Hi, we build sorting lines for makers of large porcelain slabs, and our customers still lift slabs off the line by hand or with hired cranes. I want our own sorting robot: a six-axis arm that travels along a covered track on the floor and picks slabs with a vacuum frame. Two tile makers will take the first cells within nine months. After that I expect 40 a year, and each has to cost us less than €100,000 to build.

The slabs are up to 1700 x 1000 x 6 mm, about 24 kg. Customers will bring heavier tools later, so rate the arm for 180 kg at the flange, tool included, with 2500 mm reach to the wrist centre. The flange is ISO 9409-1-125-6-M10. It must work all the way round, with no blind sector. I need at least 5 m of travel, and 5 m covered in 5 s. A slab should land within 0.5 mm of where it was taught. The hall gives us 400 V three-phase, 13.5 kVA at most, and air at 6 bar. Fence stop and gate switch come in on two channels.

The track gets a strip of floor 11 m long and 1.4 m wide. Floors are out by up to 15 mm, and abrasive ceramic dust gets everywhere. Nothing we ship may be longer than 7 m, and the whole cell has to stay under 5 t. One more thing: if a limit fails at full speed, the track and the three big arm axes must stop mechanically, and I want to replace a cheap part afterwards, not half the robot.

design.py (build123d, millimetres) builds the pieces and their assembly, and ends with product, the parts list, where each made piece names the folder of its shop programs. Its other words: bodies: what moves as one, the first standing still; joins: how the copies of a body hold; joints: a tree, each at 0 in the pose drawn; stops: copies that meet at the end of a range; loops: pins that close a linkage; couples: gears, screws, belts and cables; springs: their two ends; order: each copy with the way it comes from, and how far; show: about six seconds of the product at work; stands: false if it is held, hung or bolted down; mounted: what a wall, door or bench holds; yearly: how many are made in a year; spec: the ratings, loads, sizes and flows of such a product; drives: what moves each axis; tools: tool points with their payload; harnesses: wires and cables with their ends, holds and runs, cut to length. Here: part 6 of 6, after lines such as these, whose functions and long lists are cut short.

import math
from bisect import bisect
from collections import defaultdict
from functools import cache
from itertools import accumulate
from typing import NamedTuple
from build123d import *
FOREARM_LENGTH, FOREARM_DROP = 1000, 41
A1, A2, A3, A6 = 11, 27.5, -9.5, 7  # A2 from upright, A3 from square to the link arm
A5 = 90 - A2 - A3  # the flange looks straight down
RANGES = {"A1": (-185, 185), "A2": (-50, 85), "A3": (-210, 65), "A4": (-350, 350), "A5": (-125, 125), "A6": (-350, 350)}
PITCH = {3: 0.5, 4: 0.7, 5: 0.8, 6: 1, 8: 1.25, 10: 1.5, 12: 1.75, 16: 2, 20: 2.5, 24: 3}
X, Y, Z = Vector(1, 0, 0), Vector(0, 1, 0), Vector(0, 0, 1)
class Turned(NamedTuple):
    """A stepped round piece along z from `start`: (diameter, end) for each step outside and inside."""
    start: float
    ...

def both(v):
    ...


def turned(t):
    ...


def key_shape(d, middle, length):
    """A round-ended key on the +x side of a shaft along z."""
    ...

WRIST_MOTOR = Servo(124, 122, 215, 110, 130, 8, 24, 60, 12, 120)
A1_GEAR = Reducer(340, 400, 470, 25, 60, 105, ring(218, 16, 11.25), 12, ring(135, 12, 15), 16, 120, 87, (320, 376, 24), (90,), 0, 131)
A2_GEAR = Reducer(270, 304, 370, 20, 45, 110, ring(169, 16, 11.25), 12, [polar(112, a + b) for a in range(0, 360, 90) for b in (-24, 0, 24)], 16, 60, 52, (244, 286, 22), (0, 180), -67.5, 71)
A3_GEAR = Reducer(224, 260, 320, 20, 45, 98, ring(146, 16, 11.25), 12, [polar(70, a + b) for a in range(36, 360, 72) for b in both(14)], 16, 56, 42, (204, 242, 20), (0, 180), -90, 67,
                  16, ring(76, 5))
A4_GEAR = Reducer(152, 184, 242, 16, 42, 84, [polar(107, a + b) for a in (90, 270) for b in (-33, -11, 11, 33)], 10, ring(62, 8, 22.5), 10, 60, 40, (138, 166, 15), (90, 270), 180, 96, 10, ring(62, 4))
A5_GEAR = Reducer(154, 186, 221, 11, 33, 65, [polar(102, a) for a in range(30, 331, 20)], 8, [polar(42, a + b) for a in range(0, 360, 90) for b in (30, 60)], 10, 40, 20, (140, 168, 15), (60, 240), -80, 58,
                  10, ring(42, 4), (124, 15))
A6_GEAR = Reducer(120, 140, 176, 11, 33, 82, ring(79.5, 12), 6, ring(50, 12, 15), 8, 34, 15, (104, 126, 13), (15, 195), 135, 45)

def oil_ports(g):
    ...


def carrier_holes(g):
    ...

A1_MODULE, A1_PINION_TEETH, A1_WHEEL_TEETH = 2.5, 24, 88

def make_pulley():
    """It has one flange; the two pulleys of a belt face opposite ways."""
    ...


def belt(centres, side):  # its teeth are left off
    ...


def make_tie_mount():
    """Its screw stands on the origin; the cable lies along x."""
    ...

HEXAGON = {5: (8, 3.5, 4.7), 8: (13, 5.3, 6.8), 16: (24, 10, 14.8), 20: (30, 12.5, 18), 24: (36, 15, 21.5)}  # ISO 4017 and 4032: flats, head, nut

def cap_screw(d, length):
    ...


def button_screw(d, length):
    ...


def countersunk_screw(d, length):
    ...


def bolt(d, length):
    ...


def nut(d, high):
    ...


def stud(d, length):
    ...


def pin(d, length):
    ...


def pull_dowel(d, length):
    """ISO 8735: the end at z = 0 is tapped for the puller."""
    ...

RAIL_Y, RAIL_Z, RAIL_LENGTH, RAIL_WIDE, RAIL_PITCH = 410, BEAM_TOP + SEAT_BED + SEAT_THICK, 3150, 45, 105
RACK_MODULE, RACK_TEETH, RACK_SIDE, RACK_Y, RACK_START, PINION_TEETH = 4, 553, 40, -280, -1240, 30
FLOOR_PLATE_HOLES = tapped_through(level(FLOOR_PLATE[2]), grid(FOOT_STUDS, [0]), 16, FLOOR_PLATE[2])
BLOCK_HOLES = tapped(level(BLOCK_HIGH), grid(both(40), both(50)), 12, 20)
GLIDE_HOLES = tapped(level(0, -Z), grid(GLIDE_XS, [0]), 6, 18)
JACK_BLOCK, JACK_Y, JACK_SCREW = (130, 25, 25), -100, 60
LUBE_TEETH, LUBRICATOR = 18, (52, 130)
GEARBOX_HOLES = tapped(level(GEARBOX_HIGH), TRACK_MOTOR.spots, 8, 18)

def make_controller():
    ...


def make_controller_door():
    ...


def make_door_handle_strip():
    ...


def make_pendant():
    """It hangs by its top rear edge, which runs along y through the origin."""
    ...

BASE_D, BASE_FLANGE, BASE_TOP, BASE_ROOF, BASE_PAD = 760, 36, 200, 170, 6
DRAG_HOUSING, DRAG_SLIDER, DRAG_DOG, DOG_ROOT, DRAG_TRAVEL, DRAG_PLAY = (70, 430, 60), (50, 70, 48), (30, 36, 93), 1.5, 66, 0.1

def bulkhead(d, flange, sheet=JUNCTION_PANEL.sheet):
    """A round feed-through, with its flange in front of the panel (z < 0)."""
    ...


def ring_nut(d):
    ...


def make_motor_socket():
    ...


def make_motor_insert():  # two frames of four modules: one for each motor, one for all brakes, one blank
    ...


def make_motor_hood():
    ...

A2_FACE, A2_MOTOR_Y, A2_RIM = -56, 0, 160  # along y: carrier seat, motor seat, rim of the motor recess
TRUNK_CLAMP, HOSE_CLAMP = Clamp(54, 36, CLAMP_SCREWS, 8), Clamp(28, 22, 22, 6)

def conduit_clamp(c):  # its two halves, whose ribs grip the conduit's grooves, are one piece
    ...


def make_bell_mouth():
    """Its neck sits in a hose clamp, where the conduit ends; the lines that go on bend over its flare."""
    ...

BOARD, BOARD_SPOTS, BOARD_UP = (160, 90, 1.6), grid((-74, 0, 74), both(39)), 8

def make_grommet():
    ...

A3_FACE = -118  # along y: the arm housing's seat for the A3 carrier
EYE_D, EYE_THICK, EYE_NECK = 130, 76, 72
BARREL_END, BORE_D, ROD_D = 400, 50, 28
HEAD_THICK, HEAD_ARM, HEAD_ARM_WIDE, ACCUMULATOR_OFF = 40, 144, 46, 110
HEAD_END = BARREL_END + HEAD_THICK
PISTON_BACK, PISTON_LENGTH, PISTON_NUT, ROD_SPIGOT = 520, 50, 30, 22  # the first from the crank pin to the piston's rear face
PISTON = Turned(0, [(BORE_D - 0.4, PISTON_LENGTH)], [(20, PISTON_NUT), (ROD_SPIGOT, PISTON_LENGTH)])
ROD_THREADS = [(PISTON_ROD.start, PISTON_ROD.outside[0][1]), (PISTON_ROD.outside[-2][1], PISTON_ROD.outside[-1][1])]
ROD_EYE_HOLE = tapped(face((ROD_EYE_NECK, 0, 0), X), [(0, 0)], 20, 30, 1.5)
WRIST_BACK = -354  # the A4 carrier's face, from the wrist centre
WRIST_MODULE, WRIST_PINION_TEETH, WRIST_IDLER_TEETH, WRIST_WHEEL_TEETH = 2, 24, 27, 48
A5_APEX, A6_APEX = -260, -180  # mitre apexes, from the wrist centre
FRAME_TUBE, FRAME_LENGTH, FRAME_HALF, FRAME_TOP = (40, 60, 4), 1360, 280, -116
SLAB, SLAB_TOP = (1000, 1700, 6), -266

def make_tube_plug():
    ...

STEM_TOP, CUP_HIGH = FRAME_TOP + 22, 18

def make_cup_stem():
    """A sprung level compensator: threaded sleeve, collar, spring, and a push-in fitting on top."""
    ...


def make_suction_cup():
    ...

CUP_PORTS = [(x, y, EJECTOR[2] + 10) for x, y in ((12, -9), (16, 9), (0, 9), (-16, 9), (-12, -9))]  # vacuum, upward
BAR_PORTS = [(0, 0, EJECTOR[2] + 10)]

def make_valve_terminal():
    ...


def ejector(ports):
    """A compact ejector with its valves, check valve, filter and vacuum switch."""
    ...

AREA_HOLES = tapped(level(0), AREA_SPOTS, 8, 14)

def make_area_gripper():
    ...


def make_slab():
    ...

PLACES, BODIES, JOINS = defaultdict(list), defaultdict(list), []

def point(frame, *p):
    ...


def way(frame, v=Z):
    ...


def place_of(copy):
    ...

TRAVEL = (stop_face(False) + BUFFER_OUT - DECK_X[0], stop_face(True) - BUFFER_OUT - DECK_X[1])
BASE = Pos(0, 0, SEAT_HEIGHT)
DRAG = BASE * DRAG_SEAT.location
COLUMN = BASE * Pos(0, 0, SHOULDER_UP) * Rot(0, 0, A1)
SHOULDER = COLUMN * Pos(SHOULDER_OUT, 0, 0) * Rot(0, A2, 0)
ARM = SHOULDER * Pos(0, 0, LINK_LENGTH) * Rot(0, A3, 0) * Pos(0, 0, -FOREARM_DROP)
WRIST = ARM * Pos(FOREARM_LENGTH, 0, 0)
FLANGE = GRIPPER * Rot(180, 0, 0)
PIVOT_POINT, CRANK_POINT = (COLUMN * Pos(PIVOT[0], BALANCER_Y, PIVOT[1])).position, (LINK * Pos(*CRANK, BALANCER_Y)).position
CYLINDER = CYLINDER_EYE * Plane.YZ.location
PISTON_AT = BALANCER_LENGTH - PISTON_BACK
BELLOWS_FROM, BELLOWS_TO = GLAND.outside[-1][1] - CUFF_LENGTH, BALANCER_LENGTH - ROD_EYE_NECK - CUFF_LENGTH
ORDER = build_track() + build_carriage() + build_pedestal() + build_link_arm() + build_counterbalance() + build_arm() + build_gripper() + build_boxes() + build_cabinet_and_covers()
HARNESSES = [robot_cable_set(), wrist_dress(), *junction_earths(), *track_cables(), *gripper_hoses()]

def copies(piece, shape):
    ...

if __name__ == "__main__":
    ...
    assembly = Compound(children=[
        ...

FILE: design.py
        *copies("Pulley", make_pulley()),  # Pulley
        *copies("A5 belt", belt(-A5_APEX, -1)),  # A5 belt
        *copies("A6 belt", belt(-A6_APEX, 1)),  # A6 belt
        *copies("Key 6x18 for 25", key_shape(25, 0, 18)),  # Key 6x18 for 25
        *copies("Key 6x40 for 30", key_shape(30, 0, 40)),  # Key 6x40 for 30
        *copies("Key 6x40 for 40", key_shape(40, 0, 40)),  # Key 6x40 for 40
        *copies("Key 5x16 for 15", key_shape(15, 0, 16)),  # Key 5x16 for 15
        *copies("Key 5x25 for 15", key_shape(15, 0, 25)),  # Key 5x25 for 15
        *copies("Key 5x32 for 15", key_shape(15, 0, 32)),  # Key 5x32 for 15
        *copies("Key 6x45 for 20", key_shape(20, 0, 45)),  # Key 6x45 for 20
        *copies("Trunk clamp", conduit_clamp(TRUNK_CLAMP)),  # Trunk clamp
        *copies("Hose clamp", conduit_clamp(HOSE_CLAMP)),  # Hose clamp
        *copies("Bell mouth", make_bell_mouth()),  # Bell mouth
        *copies("Tie mount", make_tie_mount()),  # Tie mount
        *copies("Motor socket", make_motor_socket()),  # Motor socket
        *copies("Motor insert", make_motor_insert()),  # Motor insert
        *copies("Motor hood", make_motor_hood()),  # Motor hood
        *copies("Data socket", bulkhead(20, 28)),  # Data socket
        *copies("Valve socket", bulkhead(16, 22)),  # Valve socket
        *copies("Valve coupling", bulkhead(16, 22)),  # Valve coupling
        *copies("Air bulkhead", bulkhead(16, 22)),  # Air bulkhead
        *copies("Lock nut M16", ring_nut(16)),  # Lock nut M16
        *copies("Lock nut M20", ring_nut(20)),  # Lock nut M20
        *copies("Grommet", make_grommet()),  # Grommet
        *copies("Standoff", turned(Turned(0, [(4.2, BOARD_UP)], [(3, BOARD_UP)], 0))),  # Standoff
        *copies("Controller", make_controller()),  # Controller
        *copies("Controller door", make_controller_door()),  # Controller door
        *copies("Door handle strip", make_door_handle_strip()),  # Door handle strip
        *copies("Pendant", make_pendant()),  # Pendant
        *copies("Tube plug", make_tube_plug()),  # Tube plug
        *copies("Cup stem", make_cup_stem()),  # Cup stem
        *copies("Suction cup", make_suction_cup()),  # Suction cup
        *copies("Cup ejector", ejector(CUP_PORTS)),  # Cup ejector
        *copies("Bar ejector", ejector(BAR_PORTS)),  # Bar ejector
        *copies("Valve terminal", make_valve_terminal()),  # Valve terminal
        *copies("Area gripper", make_area_gripper()),  # Area gripper
        *copies("Slab", make_slab()),  # Slab
        *copies("Bolt M8x60", bolt(8, JACK_SCREW)),  # Bolt M8x60
        *copies("Bolt M16x60", bolt(16, 60)),  # Bolt M16x60
        *copies("Bolt M20x90", bolt(20, 90)),  # Bolt M20x90
        *copies("Bolt M24x70", bolt(24, 70)),  # Bolt M24x70
        *copies("Button screw M5x8", button_screw(5, 8)),  # Button screw M5x8
        *copies("Button screw M5x10", button_screw(5, 10)),  # Button screw M5x10
        *copies("Button screw M6x10", button_screw(6, 10)),  # Button screw M6x10
        *copies("Button screw M6x12", button_screw(6, 12)),  # Button screw M6x12
        *copies("Button screw M6x16", button_screw(6, 16)),  # Button screw M6x16
        *copies("Button screw M8x16", button_screw(8, 16)),  # Button screw M8x16
        *copies("Countersunk screw M4x12", countersunk_screw(4, 12)),  # Countersunk screw M4x12
        *copies("Dowel 5x40", pin(5, 40)),  # Dowel 5x40
        *copies("Dowel 6x36", pin(6, 36)),  # Dowel 6x36
        *copies("Dowel 10x18", pin(10, 18)),  # Dowel 10x18
        *copies("Dowel 10x30", pin(10, 30)),  # Dowel 10x30
        *copies("Dowel 16x40", pin(16, 40)),  # Dowel 16x40
        *copies("Dowel 20x50", pin(20, 50)),  # Dowel 20x50
        *copies("Hardened dowel 16x50", pin(16, 50)),  # Hardened dowel 16x50
        *copies("Hardened dowel 16x60", pin(16, 60)),  # Hardened dowel 16x60
        *copies("Pull dowel 10x30", pull_dowel(10, 30)),  # Pull dowel 10x30
        *copies("Nut M5", nut(5, HEXAGON[5][2])),  # Nut M5
        *copies("Nut M8", nut(8, HEXAGON[8][2])),  # Nut M8
        *copies("Nut M16", nut(16, HEXAGON[16][2])),  # Nut M16
        *copies("Screw M3x6", cap_screw(3, 6)),  # Screw M3x6
        *copies("Screw M4x12", cap_screw(4, 12)),  # Screw M4x12
        *copies("Screw M5x12", cap_screw(5, 12)),  # Screw M5x12
        *copies("Screw M6x20", cap_screw(6, 20)),  # Screw M6x20
        *copies("Screw M6x25", cap_screw(6, 25)),  # Screw M6x25
        *copies("Screw M6x35", cap_screw(6, 35)),  # Screw M6x35
        *copies("Screw M6x40", cap_screw(6, 40)),  # Screw M6x40
        *copies("Screw M6x45", cap_screw(6, 45)),  # Screw M6x45
        *copies("Screw M6x60", cap_screw(6, 60)),  # Screw M6x60
        *copies("Screw M8x16", cap_screw(8, 16)),  # Screw M8x16
        *copies("Screw M8x20", cap_screw(8, 20)),  # Screw M8x20
        *copies("Screw M8x25", cap_screw(8, 25)),  # Screw M8x25
        *copies("Screw M8x30", cap_screw(8, 30)),  # Screw M8x30
        *copies("Screw M8x35", cap_screw(8, 35)),  # Screw M8x35
        *copies("Screw M8x45", cap_screw(8, 45)),  # Screw M8x45
        *copies("Screw M8x65", cap_screw(8, 65)),  # Screw M8x65
        *copies("Screw M8x70", cap_screw(8, 70)),  # Screw M8x70
        *copies("Screw M8x80", cap_screw(8, 80)),  # Screw M8x80
        *copies("Screw M10x25", cap_screw(10, 25)),  # Screw M10x25
        *copies("Screw M10x30", cap_screw(10, 30)),  # Screw M10x30
        *copies("Screw M10x45", cap_screw(10, 45)),  # Screw M10x45
        *copies("Screw M10x50", cap_screw(10, 50)),  # Screw M10x50
        *copies("Screw M10x70", cap_screw(10, 70)),  # Screw M10x70
        *copies("Screw M10x100", cap_screw(10, 100)),  # Screw M10x100
        *copies("Screw M12x35", cap_screw(12, 35)),  # Screw M12x35
        *copies("Screw M12x45", cap_screw(12, 45)),  # Screw M12x45
        *copies("Screw M12x55", cap_screw(12, 55)),  # Screw M12x55
        *copies("Screw M16x40", cap_screw(16, 40)),  # Screw M16x40
        *copies("Screw M16x45", cap_screw(16, 45)),  # Screw M16x45
        *copies("Screw M16x55", cap_screw(16, 55)),  # Screw M16x55
        *copies("Screw M16x65", cap_screw(16, 65)),  # Screw M16x65
        *copies("Screw M16x90", cap_screw(16, 90)),  # Screw M16x90
        *copies("Stud M16x110", stud(16, 110)),  # Stud M16x110
        *copies("Thin nut M16", nut(16, 8)),  # Thin nut M16
    ])

ORANGE, YELLOW, GREY, BLACK, MOTOR_BLACK, CABINET_GREY = "#e8561c paint", "#e2b714 paint", "#b4b6b3 paint", "#1b1c1e paint", "#23262d paint", "#2b3038 paint"
STEEL, STRONG_STEEL, ALLOY_STEEL, GEAR_STEEL, IRON = "mild steel S235", "structural steel S355", "alloy steel 42CrMo4", "case-hardening steel 16MnCr5", "ductile iron"
# The motors are wound for their top speed on the 600 V link: 88, 70 and 100 V per 1000 rpm. As in any servo axis, full torque and top speed are not asked for together
MOTORS = {"Main motor": "AC servomotor 400 V 7.5 kW, 32 N m and 22 A at stall, 4600 rpm, with shaft seal, resolver and 24 V holding brake",
          "Wrist motor": "AC servomotor 400 V 3 kW, 9 N m and 7.8 A at stall, 5500 rpm, with shaft seal, resolver and 24 V holding brake",
          "Track motor": "AC servomotor 400 V 5 kW, 24 N m and 14.5 A at stall, 3000 rpm, with resolver and 24 V holding brake"}
RATIOS = {"A1": 68, "A2": 257, "A3": 241, "A4": 91, "A5": 91, "A6": 121}  # of the reducers alone
REDUCERS = {axis: f"{kind} cycloidal reducer {RATIOS[axis]}:1, rated {torque} N m and 2.5 times that to start and stop, with seals and main bearings for a tilting moment of {tilt} N m"
            for axis, kind, torque, tilt in (("A1", "hollow", 4900, 29000), ("A2", "two-stage", 6000, 12000), ("A3", "two-stage", 4400, 8000),
                                             ("A4", "hollow", 1200, 3400), ("A5", "compact", 1200, 3400), ("A6", "compact", 700, 1700))}
RAIL = "profile rail size 45, 3150 long, grooved for a cover strip"
GLIDE_SEAL = "piston seal set 50x39x4.2, PTFE glide ring and O-ring, 400 bar"
TRACK_GEARBOX = "planetary gearbox 10:1, 650 N m, with slotted flange for rack drives"
FELT_PINION, OILER = "felt lubricating pinion m4 z18 on a hollow axle M10", "automatic lubricator with gas-cell drive, 150 ml of open-gear oil, outlet M10"
CONTROLLER = "robot controller cabinet 400 V 13.5 kVA with seven servo amplifiers, main switch, 24 V outputs fused at 2 A, two-channel safety circuit with external stop and gate inputs, fieldbus, and teach pendant"
ENERGY_CHAIN = "gliding energy chain 104 x 30, R200, 6.2 m, with end brackets and glide bars, ready-harnessed with mains cable 4x6, safety cable 12x0.5, Cat5e and air hose"
MOTOR_CONNECTOR = "modular heavy-duty connector size 32 B, housing and hood, frames with a leading PE contact, six 4-pole crimp modules 40 A 830 V and a 12-pole module 10 A 250 V"


def made(folder, material, finish, **more):
    return {"folder": folder, "material": material, "finish": finish, **more}


def bought(name, finish, grams=None, **more):
    return {"bought": name, "finish": finish, **({"grams": grams} if grams else {}), **more}


def thread(d, z0, z1, male=True, pitch=None):
    return {"male": male, "d": d, "pitch": pitch or PITCH[d], "from": [0, 0, z0], "to": [0, 0, z1]}


def threads_of(*tables):
    return [{"male": False, "d": h.d, "pitch": h.pitch, "from": point(h.on.location, *spot, 0), "to": point(h.on.location, *spot, -h.thread)} for h in tables for spot in h.spots]


def hinge(name, on, moves, frame, axis=Z, pose=None):
    limits = {"range": [v - pose for v in RANGES[name]]} if name in RANGES else {}
    return {"name": name, "type": "hinge", "on": on, "moves": moves, "at": point(frame, 0, 0, 0), "axis": way(frame, axis), **limits}


def spindle(body, on, copy):
    """A shaft that turns about the z of one of its copies."""
    return hinge(body, on, body, place_of(copy))


def couple(follows, drive, ratio, between, **more):
    return {"follows": follows, "drive": drive, "ratio": ratio, "between": between, **more}


def drive(joint, motor_copy, rated, peak, speed, **more):
    piece, _, number = motor_copy.rpartition("-")
    return {"joint": joint, "by": [motor_copy, f"{piece} rotor-{number}"], "rated": rated, "peak": peak, "speed": speed, "brake": True, **more}


OIL_BAR = 200  # in the counterbalance, with the arm stretched out
STROKE = (EYE_NECK - PISTON_AT, BARREL_END - PISTON.outside[0][1] - PISTON_AT)

product = {
    "name": "Six-axis slab sorting robot on a floor track",
    "yearly": 40,
    "pieces": {
        "Short beam": made("short_beam", STEEL, GREY),
        "Long beam": made("long_beam", STEEL, GREY),
        "Cross member": made("cross_member", STEEL, GREY),
        "Splice plate": made("splice_plate", STEEL, GREY),
        "Foot": made("foot", STEEL, GREY),
        "Floor plate": made("floor_plate", STEEL, GREY, threads=threads_of(FLOOR_PLATE_HOLES)),
        "Short rail seat": made("short_rail_seat", STEEL, GREY),
        "Long rail seat": made("long_rail_seat", STEEL, GREY),
        "Short rack seat": made("short_rack_seat", STEEL, GREY),
        "Long rack seat": made("long_rack_seat", STEEL, GREY),
        "Cover bracket": made("cover_bracket", STEEL, GREY),
        "Stop plate": made("stop_plate", STEEL, GREY),
        "Track cover": made("track_cover", STEEL, YELLOW),
        "Splice cover": made("splice_cover", STEEL, YELLOW),
        "Frame side": made("frame_side", STEEL, YELLOW),
        "Frame end": made("frame_end", STEEL, YELLOW),
        "Frame bearer": made("frame_bearer", STEEL, YELLOW),
        "Gripper yoke": made("gripper_yoke", STEEL, YELLOW),
        "Glide trough": made("glide_trough", "galvanised steel DX51D", "zinc steel"),
        "Chain trough": made("chain_trough", "galvanised steel DX51D", "zinc steel"),
        "End trough": made("end_trough", "galvanised steel DX51D", "zinc steel"),
        "Track pinion": made("track_pinion", GEAR_STEEL, "steel"),
        "Carriage deck": made("carriage_deck", STEEL, ORANGE),
        "Cabinet deck plate": made("cabinet_deck_plate", "galvanised steel DX51D", "zinc steel"),
        "Rear deck plate": made("rear_deck_plate", "galvanised steel DX51D", "zinc steel"),
        "Middle deck plate": made("middle_deck_plate", "galvanised steel DX51D", "zinc steel"),
        "Front deck plate": made("front_deck_plate", "galvanised steel DX51D", "zinc steel"),
        "Near riser": made("near_riser", STEEL, ORANGE),
        "Far riser": made("far_riser", STEEL, ORANGE),
        "Jack block": made("jack_block", STEEL, BLACK),
        "Tow bracket": made("tow_bracket", STEEL, BLACK),
        "Front drum": made("front_drum", STEEL, BLACK),
        "Rear drum": made("rear_drum", STEEL, BLACK),
        "Conduit guard": made("conduit_guard", STEEL, BLACK),
        "Dress bracket": made("dress_bracket", STEEL, BLACK),
        "Resolver box": made("resolver_box", STEEL, BLACK),
        "Resolver box lid": made("resolver_box_lid", STEEL, BLACK),
        "Base": made("base", IRON, BLACK),
        "Column": made("column", IRON, ORANGE),
        "Link arm": made("link_arm", IRON, ORANGE),
        "Swing housing": made("swing_housing", IRON, ORANGE),
        "Arm housing": made("arm_housing", "aluminium A356", ORANGE),
        "Motor plate": made("motor_plate", "aluminium 6061-T6", ORANGE),
        "Wrist body": made("wrist_body", "aluminium A356", ORANGE),
        "Wrist cover": made("wrist_cover", "aluminium 6061-T6", ORANGE),
        "Far wrist cover": made("far_wrist_cover", "aluminium 6061-T6", ORANGE),
        "Hose post": made("hose_post", "aluminium 6061-T6", ORANGE),
        "Drum lid": made("drum_lid", "aluminium 5052-H32", ORANGE),
        "Junction box": made("junction_box", STEEL, ORANGE),
        "Junction panel": made("junction_panel", STEEL, GREY),
        "Guard tube": made("guard_tube", "steel C45", "steel"),
        "Stop housing": made("stop_housing", ALLOY_STEEL, "blackened steel"),
        "Stop slider": made("stop_slider", ALLOY_STEEL, "steel"),
        "Crush tube": made("crush_tube", STEEL, "steel", rating="crush tube, 5.8 kJ: folds at 119 kN over 49 mm"),
        "Shoulder buffer": made("shoulder_buffer", STEEL, "blackened steel", rating="crush tube, 4.7 kJ: folds at 162 kN over 29 mm"),
        "Arm buffer": made("arm_buffer", STEEL, "blackened steel", rating="crush tube, 2.1 kJ: folds at 91 kN over 23 mm"),
        "Resolver board": made("resolver_board", "FR4", "green"),
        "A1 pinion": made("a1_pinion", GEAR_STEEL, "steel"),
        "Wrist pinion": made("wrist_pinion", GEAR_STEEL, "steel"),
        "Wrist idler": made("wrist_idler", GEAR_STEEL, "steel"),
        "Idler axle": made("idler_axle", "hardened shaft steel", "steel"),
        "Pinion spacer": made("pinion_spacer", "steel C45", "steel"),
        "Pinion cap": made("pinion_cap", "steel C45", "steel"),
        "A4 wheel": made("a4_wheel", GEAR_STEEL, "steel"),
        "A5 wheel": made("a5_wheel", GEAR_STEEL, "steel"),
        "A2 input shaft": made("a2_input_shaft", ALLOY_STEEL, "steel"),
        "A3 input shaft": made("a3_input_shaft", ALLOY_STEEL, "steel"),
        "A6 coupling": made("a6_coupling", ALLOY_STEEL, "steel"),
        "Mitre shaft": made("mitre_shaft", ALLOY_STEEL, "steel"),
        "Long mitre shaft": made("long_mitre_shaft", ALLOY_STEEL, "steel"),
        "A5 stub shaft": made("a5_stub_shaft", ALLOY_STEEL, "steel"),
        "Tool flange": made("tool_flange", ALLOY_STEEL, "steel"),
        "Pivot pin": made("pivot_pin", ALLOY_STEEL, "steel"),
        "Crank pin": made("crank_pin", ALLOY_STEEL, "blackened steel"),
        "A4 tube": made("a4_tube", "hardened shaft steel", "steel"),
        "A5 tube": made("a5_tube", "hardened shaft steel", "steel"),
        "A5 nose": made("a5_nose", "hardened shaft steel", "steel"),
        "A6 shaft": made("a6_shaft", "hardened shaft steel", "steel"),
        "Bearing cartridge": made("bearing_cartridge", "steel C45", "steel"),
        "Long cartridge": made("long_cartridge", "steel C45", "steel"),
        "Bearing sleeve": made("bearing_sleeve", "steel C45", "steel"),
        "Bearing spacer": made("bearing_spacer", "steel C45", "steel"),
        "Crank spacer": made("crank_spacer", "steel C45", "steel"),
        "Centring spigot": made("centring_spigot", "steel C45", "steel"),
        "Cylinder eye": made("cylinder_eye", STRONG_STEEL, BLACK),
        "Cylinder barrel": made("cylinder_barrel", STRONG_STEEL, BLACK),
        "Cylinder head": made("cylinder_head", STRONG_STEEL, BLACK),
        "Pivot cap": made("pivot_cap", STRONG_STEEL, BLACK),
        "Rod gland": made("rod_gland", IRON, BLACK),
        "Rod eye": made("rod_eye", ALLOY_STEEL, BLACK, threads=threads_of(ROD_EYE_HOLE)),
        "Piston": made("piston", IRON, "steel", threads=[thread(20, 0, PISTON_NUT, False, 1.5)]),
        "Piston rod": made("piston_rod", ALLOY_STEEL, "chrome", threads=[thread(20, z0, z1, True, 1.5) for z0, z1 in ROD_THREADS]),
        "Rail": bought(RAIL, "steel", 32600),
        "Rail strip": bought("spring steel clip strip that covers the screws of a size 45 rail", "chrome", 660, flexible=True),
        "Short seat bed": bought("epoxy chocking resin, 2.3 l", "grey plastic", 3600, material="resin"),
        "Long seat bed": bought("epoxy chocking resin, 3.7 l", "grey plastic", 5900, material="resin"),
        "Rack": bought("hardened and ground rack, module 4, 40 x 40, set of seven lengths", "steel", material="steel C45"),
        "Guide block": bought("flanged guide block size 45 with end seals", "steel", 2800, threads=threads_of(BLOCK_HOLES)),
        "Track buffer": bought("hydraulic shock absorber M64, stroke 150, 5.6 kJ, with square flange", "blackened steel", 5700),
        "Stop pad": bought("polyurethane plug buffer 30 x 5 for a bore of 23", "black rubber", 8),
        "Wrist buffer": bought("polyurethane buffer 25 x 12 with stud M6", "black rubber", 12, threads=[thread(6, 0, -9)]),
        "Chain end": bought(ENERGY_CHAIN, "black plastic", 300),
        "Glide bar": bought(ENERGY_CHAIN, "black plastic", 2100, threads=threads_of(GLIDE_HOLES)),
        "Upper chain run": bought(ENERGY_CHAIN, "black plastic", 9000),
        "Lower chain run": bought(ENERGY_CHAIN, "black plastic", 5000),
        "Track gearbox": bought(TRACK_GEARBOX, "aluminium", 8500, threads=threads_of(GEARBOX_HOLES)),
        "Track gearbox output": bought(TRACK_GEARBOX, "steel", 5500),
        "Track gearbox sun": bought(TRACK_GEARBOX, "steel", 700),
        "Felt pinion axle": bought(FELT_PINION, "steel", material="steel C45", threads=[thread(10, 0, 14)]),
        "Felt pinion": bought(FELT_PINION, "grey felt", material="felt"),
        "Lubricator": bought(OILER, "#b8321f plastic", 130, threads=[thread(10, 0, -10)]),
        "Lubricator drive": bought(OILER, "white plastic", 50),
        "Main motor": bought(MOTORS["Main motor"], MOTOR_BLACK, 18500),
        "Main motor rotor": bought(MOTORS["Main motor"], "steel", 6000),
        "Main motor brake": bought(MOTORS["Main motor"], "blackened steel", 2000),
        "Main motor resolver": bought(MOTORS["Main motor"], "copper", 250),
        "Wrist motor": bought(MOTORS["Wrist motor"], MOTOR_BLACK, 7000),
        "Wrist motor rotor": bought(MOTORS["Wrist motor"], "steel", 2200, threads=threads_of(WRIST_MOTOR.shaft_end)),
        "Wrist motor brake": bought(MOTORS["Wrist motor"], "blackened steel", 900),
        "Wrist motor resolver": bought(MOTORS["Wrist motor"], "copper", 250),
        "Track motor": bought(MOTORS["Track motor"], MOTOR_BLACK, 14000),
        "Track motor rotor": bought(MOTORS["Track motor"], "steel", 4800),
        "Track motor brake": bought(MOTORS["Track motor"], "blackened steel", 1100),
        "Track motor resolver": bought(MOTORS["Track motor"], "copper", 250),
        "A1 reducer case": bought(REDUCERS["A1"], ORANGE, 25000, threads=threads_of(*oil_ports(A1_GEAR))),
        "A1 reducer carrier": bought(REDUCERS["A1"], "steel", 52000, threads=threads_of(carrier_holes(A1_GEAR))),
        "A1 reducer centre gear": bought(REDUCERS["A1"], "steel", 8500),
        "A1 main bearing": bought(REDUCERS["A1"], "chrome", 4300),
        "A1 output seal": bought(REDUCERS["A1"], "black rubber", material="rubber FKM"),
        "A1 carrier O ring": bought(REDUCERS["A1"], "black rubber", material="rubber NBR"),
        "A1 case O ring": bought(REDUCERS["A1"], "black rubber", material="rubber NBR"),
        "A2 reducer case": bought(REDUCERS["A2"], ORANGE, 14000, threads=threads_of(*oil_ports(A2_GEAR))),
        "A2 reducer carrier": bought(REDUCERS["A2"], "steel", 39000, threads=threads_of(carrier_holes(A2_GEAR))),
        "A2 reducer crank": bought(REDUCERS["A2"], "steel", 1500),
        "A2 main bearing": bought(REDUCERS["A2"], "chrome", 2300),
        "A2 output seal": bought(REDUCERS["A2"], "black rubber", material="rubber FKM"),
        "A2 carrier O ring": bought(REDUCERS["A2"], "black rubber", material="rubber NBR"),
        "A2 case O ring": bought(REDUCERS["A2"], "black rubber", material="rubber NBR"),
        "A3 reducer case": bought(REDUCERS["A3"], ORANGE, 10700, threads=threads_of(*oil_ports(A3_GEAR))),

        "A3 reducer carrier": bought(REDUCERS["A3"], "steel", 24000, threads=threads_of(carrier_holes(A3_GEAR))),
        "A3 reducer crank": bought(REDUCERS["A3"], "steel", 1200),
        "A3 main bearing": bought(REDUCERS["A3"], "chrome", 1600),
        "A3 output seal": bought(REDUCERS["A3"], "black rubber", material="rubber FKM"),
        "A3 carrier O ring": bought(REDUCERS["A3"], "black rubber", material="rubber NBR"),
        "A3 case O ring": bought(REDUCERS["A3"], "black rubber", material="rubber NBR"),
        "A4 reducer case": bought(REDUCERS["A4"], ORANGE, 6600, threads=threads_of(*oil_ports(A4_GEAR))),
        "A4 reducer carrier": bought(REDUCERS["A4"], "steel", 8200),
        "A4 reducer crank": bought(REDUCERS["A4"], "steel", 900),
        "A4 main bearing": bought(REDUCERS["A4"], "chrome", 600),
        "A4 output seal": bought(REDUCERS["A4"], "black rubber", material="rubber FKM"),
        "A4 input seal": bought(REDUCERS["A4"], "black rubber", material="rubber FKM"),
        "A4 bore seal": bought(REDUCERS["A4"], "black rubber", material="rubber FKM"),
        "A4 carrier O ring": bought(REDUCERS["A4"], "black rubber", material="rubber NBR"),
        "A4 case O ring": bought(REDUCERS["A4"], "black rubber", material="rubber NBR"),
        "A5 reducer case": bought(REDUCERS["A5"], ORANGE, 4100, threads=threads_of(*oil_ports(A5_GEAR))),
        "A5 reducer carrier": bought(REDUCERS["A5"], "steel", 8400, threads=threads_of(carrier_holes(A5_GEAR))),
        "A5 reducer crank": bought(REDUCERS["A5"], "steel", 600),
        "A5 main bearing": bought(REDUCERS["A5"], "chrome", 600),
        "A5 output seal": bought(REDUCERS["A5"], "black rubber", material="rubber FKM"),
        "A5 input seal": bought(REDUCERS["A5"], "black rubber", material="rubber FKM"),
        "A5 carrier O ring": bought(REDUCERS["A5"], "black rubber", material="rubber NBR"),
        "A5 case O ring": bought(REDUCERS["A5"], "black rubber", material="rubber NBR"),
        "A6 reducer case": bought(REDUCERS["A6"], ORANGE, 2800, threads=threads_of(*oil_ports(A6_GEAR))),
        "A6 reducer carrier": bought(REDUCERS["A6"], "steel", 5600, threads=threads_of(carrier_holes(A6_GEAR))),
        "A6 reducer crank": bought(REDUCERS["A6"], "steel", 420),
        "A6 main bearing": bought(REDUCERS["A6"], "chrome", 300),
        "A6 output seal": bought(REDUCERS["A6"], "black rubber", material="rubber FKM"),
        "A6 carrier O ring": bought(REDUCERS["A6"], "black rubber", material="rubber NBR"),
        "A6 case O ring": bought(REDUCERS["A6"], "black rubber", material="rubber NBR"),
        "Bearing 6004 inner": bought("ball bearing 6004 C3", "steel", material="bearing steel 100Cr6"),
        "Bearing 6004 outer": bought("ball bearing 6004 C3", "steel", material="bearing steel 100Cr6"),
        "Bearing 6004 2RS inner": bought("sealed ball bearing 6004-2RS C3, greased for life", "steel", material="bearing steel 100Cr6"),
        "Bearing 6004 2RS outer": bought("sealed ball bearing 6004-2RS C3, greased for life", "steel", material="bearing steel 100Cr6"),
        "Bearing 6005 inner": bought("ball bearing 6005 C3", "steel", material="bearing steel 100Cr6"),
        "Bearing 6005 outer": bought("ball bearing 6005 C3", "steel", material="bearing steel 100Cr6"),
        "Bearing 61909 inner": bought("ball bearing 61909 C3", "steel", material="bearing steel 100Cr6"),
        "Bearing 61909 outer": bought("ball bearing 61909 C3", "steel", material="bearing steel 100Cr6"),
        "Bearing 61910 inner": bought("ball bearing 61910 C3", "steel", material="bearing steel 100Cr6"),
        "Bearing 61910 outer": bought("ball bearing 61910 C3", "steel", material="bearing steel 100Cr6"),
        "Bearing 61913 inner": bought("ball bearing 61913 C3", "steel", material="bearing steel 100Cr6"),
        "Bearing 61913 outer": bought("ball bearing 61913 C3", "steel", material="bearing steel 100Cr6"),
        "Bearing 61820 inner": bought("sealed ball bearing 61820", "steel", material="bearing steel 100Cr6"),
        "Bearing 61820 outer": bought("sealed ball bearing 61820", "steel", material="bearing steel 100Cr6"),
        "Bearing 22205 inner": bought("sealed spherical roller bearing 22205", "steel", material="bearing steel 100Cr6"),
        "Bearing 22205 outer": bought("sealed spherical roller bearing 22205", "steel", material="bearing steel 100Cr6"),
        "Bearing 22208 inner": bought("sealed spherical roller bearing 22208", "steel", material="bearing steel 100Cr6"),
        "Bearing 22208 outer": bought("sealed spherical roller bearing 22208", "steel", material="bearing steel 100Cr6"),
        "Needle bearing": bought("sealed drawn-cup needle bearing HK1516-2RS", "steel", 15, material="bearing steel 100Cr6"),
        "Idler bearing": bought("open drawn-cup needle bearing HK1516", "steel", 15, material="bearing steel 100Cr6"),
        "Needle cup": bought("closed-end drawn-cup needle bearing BK1512", "steel", 13, material="bearing steel 100Cr6"),
        "Thrust bearing": bought("needle thrust bearing AXK1528 with two washers AS1528", "steel", 10, material="bearing steel 100Cr6"),
        "Thrust washer": bought("hardened thrust washer AS1528", "steel", material="bearing steel 100Cr6"),
        "Wave spring 42": bought("wave spring for a bearing of 42 mm, free height 4, 110 N at 2", "blackened steel", material="spring steel", flexible=True),
        "Wave spring 47": bought("wave spring for a bearing of 47 mm, free height 4, 130 N at 2", "blackened steel", material="spring steel", flexible=True),
        "Wave spring 72": bought("wave spring for a bearing of 72 mm, free height 4, 220 N at 2", "blackened steel", material="spring steel", flexible=True),
        "Seal 85x100": bought("radial shaft seal DIN 3760 85x100x9", "black rubber", material="rubber FKM"),
        "Seal 50x72": bought("radial shaft seal DIN 3760 50x72x8", "black rubber", material="rubber FKM"),
        "Seal 40x55": bought("radial shaft seal DIN 3760 40x55x7", "black rubber", material="rubber FKM"),
        "Seal 60x75": bought("radial shaft seal DIN 3760 60x75x8", "black rubber", material="rubber FKM"),
        "Seal 50x65": bought("radial shaft seal DIN 3760 50x65x7", "black rubber", material="rubber FKM"),
        "Seal 25x35": bought("radial shaft seal DIN 3760 25x35x7", "black rubber", material="rubber FKM"),
        "Seal 15x21": bought("radial shaft seal G 15x21x3", "black rubber", material="rubber FKM"),
        "Rod seal": bought("hydraulic rod seal 28x38x8, 400 bar", "black rubber", material="rubber NBR"),
        "Piston seal": bought(GLIDE_SEAL, "brown plastic", material="PTFE"),
        "Piston O ring": bought(GLIDE_SEAL, "black rubber", material="rubber NBR"),
        "Guide ring": bought("slit piston guide ring 50x45x5.5, bronze-filled PTFE", "brown plastic", material="PTFE"),
        "Rod O ring": bought("ORING 17.5x2.5", "black rubber", material="rubber NBR"),
        "Barrel O ring": bought("ORING 58x3", "black rubber", material="rubber NBR"),
        "Bonded seal M12": bought("self-centring bonded seal M12, steel and NBR", "zinc steel", material=STEEL),
        "Bonded seal M18": bought("self-centring bonded seal M18, steel and NBR", "zinc steel", material=STEEL),
        "Accumulator": bought("diaphragm accumulator 0.95 l, 350 bar, nitrogen", BLACK, 5200, threads=[thread(18, 0, -12, True, 1.5)]),
        "Pressure gauge": bought("pressure gauge 40 mm, 400 bar", "steel", 110, threads=[thread(12, 0, -10, True, 1.5)]),
        "Fill valve": bought("filling coupling with burst disc, 280 bar", "blackened steel", 60, threads=[thread(12, 0, -10, True, 1.5)]),
        "Breather": bought("sintered bronze breather M6", "brass", 6, threads=[thread(6, 0, -5)]),
        "Bellows": bought("rod bellows 56/28, 60 to 350 long, with a vent sieve", "black rubber", material="rubber NBR"),
        "Bellows cuff": bought("rod bellows 56/28, 60 to 350 long, with a vent sieve", "black rubber", material="rubber NBR"),
        "Bellows clip": bought("worm-drive hose clip DIN 3017, 50 to 70, band 9", "stainless steel", 22),
        "Oil plug M10": bought("screw plug DIN 908 M10x1 with sealing ring", "steel", 7, threads=[thread(10, 0, -8, True, 1)]),
        "Oil plug M12": bought("screw plug DIN 908 M12x1.5", "blackened steel", 12, threads=[thread(12, 0, -10, True, 1.5)]),
        "Oil plug M16": bought("magnetic screw plug DIN 908 M16x1.5 with sealing ring", "steel", 25, threads=[thread(16, 0, -12, True, 1.5)]),
        "Mitre gear": bought("hardened and ground Zerol mitre gear m2.5 z24 of a matched pair, bore 15 with keyway", "steel", material=GEAR_STEEL),
        "Tube mitre gear": bought("hardened and ground Zerol mitre gear m2.5 z24 of a matched pair, bore 25 with keyway", "steel", material=GEAR_STEEL),
        "Pinned mitre gear": bought("hardened and ground Zerol mitre gear m2.5 z24 of a matched pair, bore 15 with pin hole", "steel", material=GEAR_STEEL),
        "Shim 15x22": bought("shim ring DIN 988 15x22x1", "steel", material=STEEL),
        "Shim 25x35": bought("shim ring DIN 988 25x35x1", "steel", material=STEEL),
        "End washer": bought("washer DIN 522 5.3x20x1.5", "zinc steel", material=STEEL),
        "Keeper washer": bought("countersunk washer GN 184, 20 x 3, for M4", "blackened steel", material=STEEL),
        "Belt tensioner": bought("smooth tension roller 72 x 22 on a sealed bearing and an eccentric, throw 4", "steel", material="steel C45"),
        "Guard tube O ring": bought("ORING 85x3", "black rubber", material="rubber NBR"),
        "Gear case O ring": bought("O-ring 278 x 3, laid in its groove", "black rubber", material="rubber NBR"),
        "Motor O ring": bought("ORING 110x2", "black rubber", material="rubber NBR"),
        "Cartridge O ring": bought("ORING 64.4x2", "black rubber", material="rubber NBR"),
        "Earth stud": bought("weld-on earth stud M6 with lock nut", "zinc steel", material=STEEL),
        "Earth bolt": bought("screw-in earth bolt M6 with lock nut", "zinc steel", material=STEEL, threads=[thread(6, 0, -10)]),
        "Clinch nut M5": {"bought": "CLINCH M5"},
        "Clinch nut M6": {"bought": "CLINCH M6"},
        "Pulley": bought("toothed pulley HTD 30-8M-20, bore 15", "steel", material="steel C45"),
        "A5 belt": bought("high-torque toothed belt HTD 792-8M-20", "black rubber", material="rubber CR"),
        "A6 belt": bought("high-torque toothed belt HTD 640-8M-20", "black rubber", material="rubber CR"),
        "Key 6x18 for 25": bought("parallel key DIN 6885 A 6x4x18", "steel", material="steel C45"),
        "Key 6x40 for 30": bought("parallel key DIN 6885 A 6x4x40", "steel", material="steel C45"),
        "Key 6x40 for 40": bought("parallel key DIN 6885 A 6x4x40", "steel", material="steel C45"),
        "Key 5x16 for 15": bought("parallel key DIN 6885 A 5x5x16", "steel", material="steel C45"),
        "Key 5x25 for 15": bought("parallel key DIN 6885 A 5x5x25", "steel", material="steel C45"),
        "Key 5x32 for 15": bought("parallel key DIN 6885 A 5x5x32", "steel", material="steel C45"),
        "Key 6x45 for 20": bought("parallel key DIN 6885 A 6x6x45", "steel", material="steel C45"),
        "Trunk clamp": bought("split conduit clamp, large", "black plastic", material="PA6"),
        "Hose clamp": bought("split conduit clamp, small", "black plastic", material="PA6"),
        "Bell mouth": bought("split bell mouth for a small conduit clamp, bend radius 50", "black plastic", material="PA6"),
        "Tie mount": bought("screw-on cable tie mount, heavy", "black plastic", material="PA6"),
        "Motor socket": bought(MOTOR_CONNECTOR, "aluminium", 350),
        "Motor insert": bought(MOTOR_CONNECTOR, "grey plastic", 300),
        "Motor hood": bought(MOTOR_CONNECTOR, "aluminium", 650),
        "Data socket": bought("panel socket M17, 4 poles, with solder cups", "steel", 50, threads=[thread(20, 0, 14, True, 1.5)]),
        "Valve socket": bought("panel socket M12, 5 poles, with solder cups", "steel", 35, threads=[thread(16, 0, 14, True, 1.5)]),
        "Valve coupling": bought("panel feed-through M12, 5 poles, plug to socket", "steel", 35, threads=[thread(16, 0, 14, True, 1.5)]),
        "Air bulkhead": bought("push-in bulkhead union, 10 mm", "steel", 35, threads=[thread(16, 0, 14, True, 1.5)]),
        "Lock nut M16": bought("gland lock nut M16x1.5", "steel", material="brass C360", threads=[thread(16, 0, 6, False, 1.5)]),
        "Lock nut M20": bought("gland lock nut M20x1.5", "steel", material="brass C360", threads=[thread(20, 0, 6, False, 1.5)]),
        "Grommet": bought("cable grommet 32/20", "black rubber", material="rubber EPDM"),
        "Standoff": {"bought": "STANDOFF M3x8"},
        "Controller": bought(CONTROLLER, CABINET_GREY, 82000),
        "Controller door": bought(CONTROLLER, CABINET_GREY, 9000),
        "Door handle strip": bought(CONTROLLER, ORANGE, 700),
        "Pendant": bought(CONTROLLER, "grey plastic", 1100),
        "Tube plug": bought("ribbed tube plug 60 x 40", "#e2b714 plastic", 12, material="LDPE"),
        "Cup stem": bought("level compensator M16, stroke 40, with push-in fitting", "steel", 170, threads=[thread(16, FRAME_TOP - 10, FRAME_TOP + 13), thread(12, SLAB_TOP + CUP_HIGH, SLAB_TOP + CUP_HIGH - 8)]),
        "Suction cup": bought("flat suction cup 90 mm with threaded insert M12", "grey rubber", 45, material="rubber NBR", threads=[thread(12, CUP_HIGH, 6, False)]),
        "Cup ejector": bought("five-way compact ejector 24 V 2 W with blow-off valve, check valve, filter and vacuum switch", "dark grey plastic", 420),
        "Bar ejector": bought("one-way compact ejector 24 V 2 W with blow-off valve, check valve, filter and vacuum switch", "dark grey plastic", 420),
        "Valve terminal": bought("fieldbus node 24 V with four-way air distributor and four M12 ports of two outputs and one input each", "black plastic", 700),
        "Area gripper": bought("foam area gripper 440 x 120", "black paint", 2300, threads=threads_of(AREA_HOLES)),
        "Slab": bought("porcelain slab 1700 x 1000 x 6", "#b9b4a2 paint", 24000, material="ceramic", prop=True),
        "Bolt M8x60": {"bought": "ISO4017 M8x60"},
        "Bolt M16x60": {"bought": "ISO4017 M16x60"},
        "Bolt M20x90": {"bought": "ISO4017 M20x90"},
        "Bolt M24x70": {"bought": "ISO4017 M24x70"},
        "Button screw M5x8": {"bought": "ISO7380 M5x8"},
        "Button screw M5x10": {"bought": "ISO7380 M5x10"},
        "Button screw M6x10": {"bought": "ISO7380 M6x10"},
        "Button screw M6x12": {"bought": "ISO7380 M6x12"},
        "Button screw M6x16": {"bought": "ISO7380 M6x16"},
        "Button screw M8x16": {"bought": "ISO7380 M8x16"},
        "Countersunk screw M4x12": {"bought": "ISO10642 M4x12"},
        "Dowel 5x40": {"bought": "ISO2338 5x40"},
        "Dowel 6x36": {"bought": "ISO2338 6x36"},
        "Dowel 10x18": {"bought": "ISO2338 10x18"},
        "Dowel 10x30": {"bought": "ISO2338 10x30"},
        "Dowel 16x40": {"bought": "ISO2338 16x40"},
        "Dowel 20x50": {"bought": "ISO2338 20x50"},
        "Hardened dowel 16x50": bought("hardened dowel ISO 8734 16x50", "steel", material="bearing steel 100Cr6"),
        "Hardened dowel 16x60": bought("hardened dowel ISO 8734 16x60", "steel", material="bearing steel 100Cr6"),
        "Pull dowel 10x30": bought("dowel with extraction thread ISO 8735 10x30", "steel", material="steel C45"),
        "Nut M5": {"bought": "ISO4032 M5"},
        "Nut M8": {"bought": "ISO4032 M8"},
        "Nut M16": {"bought": "ISO4032 M16"},
        "Screw M3x6": {"bought": "ISO4762 M3x6"},
        "Screw M4x12": {"bought": "ISO4762 M4x12"},
        "Screw M5x12": {"bought": "ISO4762 M5x12"},
        "Screw M6x20": {"bought": "ISO4762 M6x20"},
        "Screw M6x25": {"bought": "ISO4762 M6x25"},
        "Screw M6x35": {"bought": "ISO4762 M6x35"},
        "Screw M6x40": {"bought": "ISO4762 M6x40"},
        "Screw M6x45": {"bought": "ISO4762 M6x45"},
        "Screw M6x60": {"bought": "ISO4762 M6x60"},
        "Screw M8x16": {"bought": "ISO4762 M8x16"},
        "Screw M8x20": {"bought": "ISO4762 M8x20"},
        "Screw M8x25": {"bought": "ISO4762 M8x25"},
        "Screw M8x30": {"bought": "ISO4762 M8x30"},
        "Screw M8x35": {"bought": "ISO4762 M8x35"},
        "Screw M8x45": {"bought": "ISO4762 M8x45"},
        "Screw M8x65": {"bought": "ISO4762 M8x65"},
        "Screw M8x70": {"bought": "ISO4762 M8x70"},
        "Screw M8x80": {"bought": "ISO4762 M8x80"},
        "Screw M10x25": {"bought": "ISO4762 M10x25"},
        "Screw M10x30": {"bought": "ISO4762 M10x30"},
        "Screw M10x45": {"bought": "ISO4762 M10x45"},
        "Screw M10x50": {"bought": "ISO4762 M10x50"},
        "Screw M10x70": {"bought": "ISO4762 M10x70"},
        "Screw M10x100": {"bought": "ISO4762 M10x100"},
        "Screw M12x35": {"bought": "ISO4762 M12x35"},
        "Screw M12x45": {"bought": "ISO4762 M12x45"},
        "Screw M12x55": {"bought": "ISO4762 M12x55"},
        "Screw M16x40": {"bought": "ISO4762 M16x40"},
        "Screw M16x45": {"bought": "ISO4762 M16x45"},
        "Screw M16x55": {"bought": "ISO4762 M16x55"},
        "Screw M16x65": {"bought": "ISO4762 M16x65"},
        "Screw M16x90": {"bought": "ISO4762 M16x90"},
        "Stud M16x110": {"bought": "ROD M16x110"},
        "Thin nut M16": {"bought": "ISO4035 M16"},
    },
    "bodies": dict(BODIES),
    "joins": JOINS,
    "joints": [
        {"name": "track", "type": "slide", "on": "bed", "moves": "carriage", "at": [0, -RAIL_Y, RAIL_Z + 30], "axis": [1, 0, 0], "range": list(TRAVEL)},
        hinge("A1", "carriage", "column", BASE * Pos(0, 0, BASE_TOP), Z, A1),
        hinge("A2", "column", "link arm", SHOULDER * Pos(0, A2_FACE, 0), Y, A2),
        hinge("A3", "link arm", "arm", ARM * Pos(0, A3_FACE, FOREARM_DROP), Y, A3),
        hinge("A4", "arm", "wrist", WRIST * Pos(WRIST_BACK, 0, 0), X, 0),
        hinge("A5", "wrist", "hand", WRIST, Y, A5),
        hinge("A6", "hand", "flange", FLANGE, Z, A6),
        {"name": "drag stop", "type": "slide", "on": "carriage", "moves": "drag stop", "at": point(DRAG, 0, 0, DRAG_SLIDER[2] / 2), "axis": [0, 1, 0], "range": list(both(DRAG_TRAVEL))},
        spindle("cylinder", "column", "Cylinder eye-1"),
        {"name": "piston", "type": "slide", "on": "cylinder", "moves": "piston", "at": point(CYLINDER, 0, 0, HEAD_END), "axis": way(CYLINDER), "range": list(STROKE)},
        spindle("track pinion", "carriage", "Track pinion-1"), spindle("track rotor", "carriage", "Track motor rotor-1"), spindle("felt pinion", "carriage", "Felt pinion-1"),
        spindle("A1 centre gear", "column", "A1 reducer centre gear-1"), spindle("A1 rotor", "column", "Main motor rotor-1"),
        spindle("A2 rotor", "column", "Main motor rotor-2"), spindle("A3 rotor", "arm", "Main motor rotor-3"),
        spindle("A4 tube", "arm", "A4 tube-1"), spindle("A4 idler", "arm", "Wrist idler-1"), spindle("A4 rotor", "arm", "Wrist motor rotor-1"),
        spindle("A5 stub", "wrist", "A5 stub shaft-1"), spindle("A5 cross", "wrist", "Long mitre shaft-1"), spindle("A5 tube", "wrist", "Tube mitre gear-1"),
        spindle("A5 idler", "arm", "Wrist idler-2"), spindle("A5 rotor", "arm", "Wrist motor rotor-2"),
        spindle("A6 input", "hand", "Mitre shaft-1"), spindle("A6 pivot", "hand", "Mitre shaft-2"), spindle("A6 cross", "wrist", "Mitre shaft-3"), spindle("A6 shaft", "wrist", "Pinned mitre gear-1")],
    "stops": [{"joint": "track", "at": at, "between": ["Carriage deck-1", f"Track buffer-{k}"]} for k, at in enumerate(TRAVEL, 1)]
    + [{"joint": "drag stop", "at": at, "between": ["Stop housing-1", f"Stop pad-{k}"]} for k, at in enumerate(both(DRAG_TRAVEL), 1)],
    "loops": [{"between": ["piston", "link arm"], "at": list(CRANK_POINT), "axis": way(COLUMN, Y)}],
    # The wrist is a differential: the A5 motor also turns with A4, and the A6 motor with A4 and A5. Each couple names only its own axis
    "couples": [
        couple("track pinion", "track", -360 / (math.pi * RACK_MODULE * PINION_TEETH), ["Track pinion-1", "Rack-1"]),
        couple("felt pinion", "track", -360 / (math.pi * RACK_MODULE * LUBE_TEETH), ["Felt pinion-1", "Rack-1"]),
        couple("track rotor", "track pinion", 10, ["Track gearbox sun-1", "Track gearbox output-1"], unit=True),
        couple("A1 centre gear", "A1", -RATIOS["A1"], ["A1 reducer centre gear-1", "A1 reducer carrier-1"], unit=True),
        couple("A1 rotor", "A1 centre gear", -A1_WHEEL_TEETH / A1_PINION_TEETH, ["A1 pinion-1", "A1 reducer centre gear-1"]),
        couple("A2 rotor", "A2", -RATIOS["A2"], ["A2 reducer crank-1", "A2 reducer case-1"], unit=True),
        couple("A3 rotor", "A3", RATIOS["A3"], ["A3 reducer crank-1", "A3 reducer carrier-1"], unit=True),
        couple("A4 tube", "A4", -RATIOS["A4"], ["A4 reducer crank-1", "A4 reducer carrier-1"], unit=True),
        couple("A4 idler", "A4 tube", WRIST_WHEEL_TEETH / WRIST_IDLER_TEETH, ["Wrist idler-1", "A4 wheel-1"]),
        couple("A4 rotor", "A4 idler", -WRIST_IDLER_TEETH / WRIST_PINION_TEETH, ["Wrist pinion-1", "Wrist idler-1"]),
        couple("A5 stub", "A5", -RATIOS["A5"], ["A5 reducer crank-1", "A5 reducer case-1"], unit=True),
        {"follows": "A5 cross", "drive": "A5 stub", "between": ["Pulley-1", "Pulley-2"], "belt": "A5 belt-1"},
        couple("A5 tube", "A5 cross", -1, ["Tube mitre gear-1", "Mitre gear-3"]),
        couple("A5 idler", "A5 tube", WRIST_WHEEL_TEETH / WRIST_IDLER_TEETH, ["Wrist idler-2", "A5 wheel-1"]),
        couple("A5 rotor", "A5 idler", WRIST_IDLER_TEETH / WRIST_PINION_TEETH, ["Wrist pinion-2", "Wrist idler-2"]),
        couple("A6 input", "A6", -RATIOS["A6"], ["A6 reducer crank-1", "A6 reducer carrier-1"], unit=True),
        couple("A6 pivot", "A6 input", -1, ["Mitre gear-2", "Mitre gear-1"]),
        {"follows": "A6 cross", "drive": "A6 pivot", "between": ["Pulley-3", "Pulley-4"], "belt": "A6 belt-1"},
        couple("A6 shaft", "A6 cross", -1, ["Pinned mitre gear-1", "Mitre gear-4"])],
    "springs": [{"copy": "Bellows-1", "from": ["cylinder", point(CYLINDER, 0, 0, BELLOWS_FROM)], "to": ["piston", point(CYLINDER, 0, 0, BELLOWS_TO)]}],
    "drives": [drive("track", "Track motor-1", 3800, 10000, 1885), drive("A1", "Main motor-1", 4900, 12000, 105), drive("A2", "Main motor-2", 5900, 14500, 107),
               drive("A3", "Main motor-3", 4400, 11000, 114), drive("A4", "Wrist motor-1", 1150, 2900, 179),
               drive("A5", "Wrist motor-2", 1100, 2700, 172, **{"with": "A4"}), drive("A6", "Wrist motor-3", 700, 1750, 219, **{"with": "A4"})],
    "tools": [{"on": "Tool flange-1", "at": point(FLANGE, 0, 0, 0), "payload_kg": 180}],
    "harnesses": HARNESSES,
    "order": ORDER,
    "show": [{"move": {"track": -300, "A1": -90 - A1, "A6": -A6}, "seconds": 1.4},
             {"move": {"A2": 24, "A3": 8, "A5": -32}, "seconds": 1},
             {"move": {"A2": -12, "A3": 6, "A5": 6}, "seconds": 1},
             {"move": {"track": -1500, "A1": 100 - A1, "A4": 35, "A5": -35, "A6": 90}, "seconds": 2.4},
             {"move": {"track": 0, "A1": 0, "A2": 0, "A3": 0, "A4": 0, "A5": 0, "A6": 0}, "seconds": 1.4}],
    "stands": False,
    "mounted": [f"Floor plate-{k + 1}" for k in range(len(PLACES["Floor plate"]))],
    # Mass: 1150 kg of the arm; bed 2550, carriage 660, cabinet 95 and gripper with slab 65 kg are estimates
    "spec": {"grams": 4520000, "volts": 400, "watts": 13500, "mates": [["Tool flange-1", "PCD 125"]], "loads": [{"in": "Cylinder barrel-1", "bar": OIL_BAR}],
             "flows": [{"of": "oil", "bar": OIL_BAR, "in": point(CYLINDER, 0, (BORE_D + ROD_D) / 4, BARREL_END - 10), "out": point(CYLINDER, x, 0, BARREL_END), "bore": 5} for x in both(ACCUMULATOR_OFF)]},
}
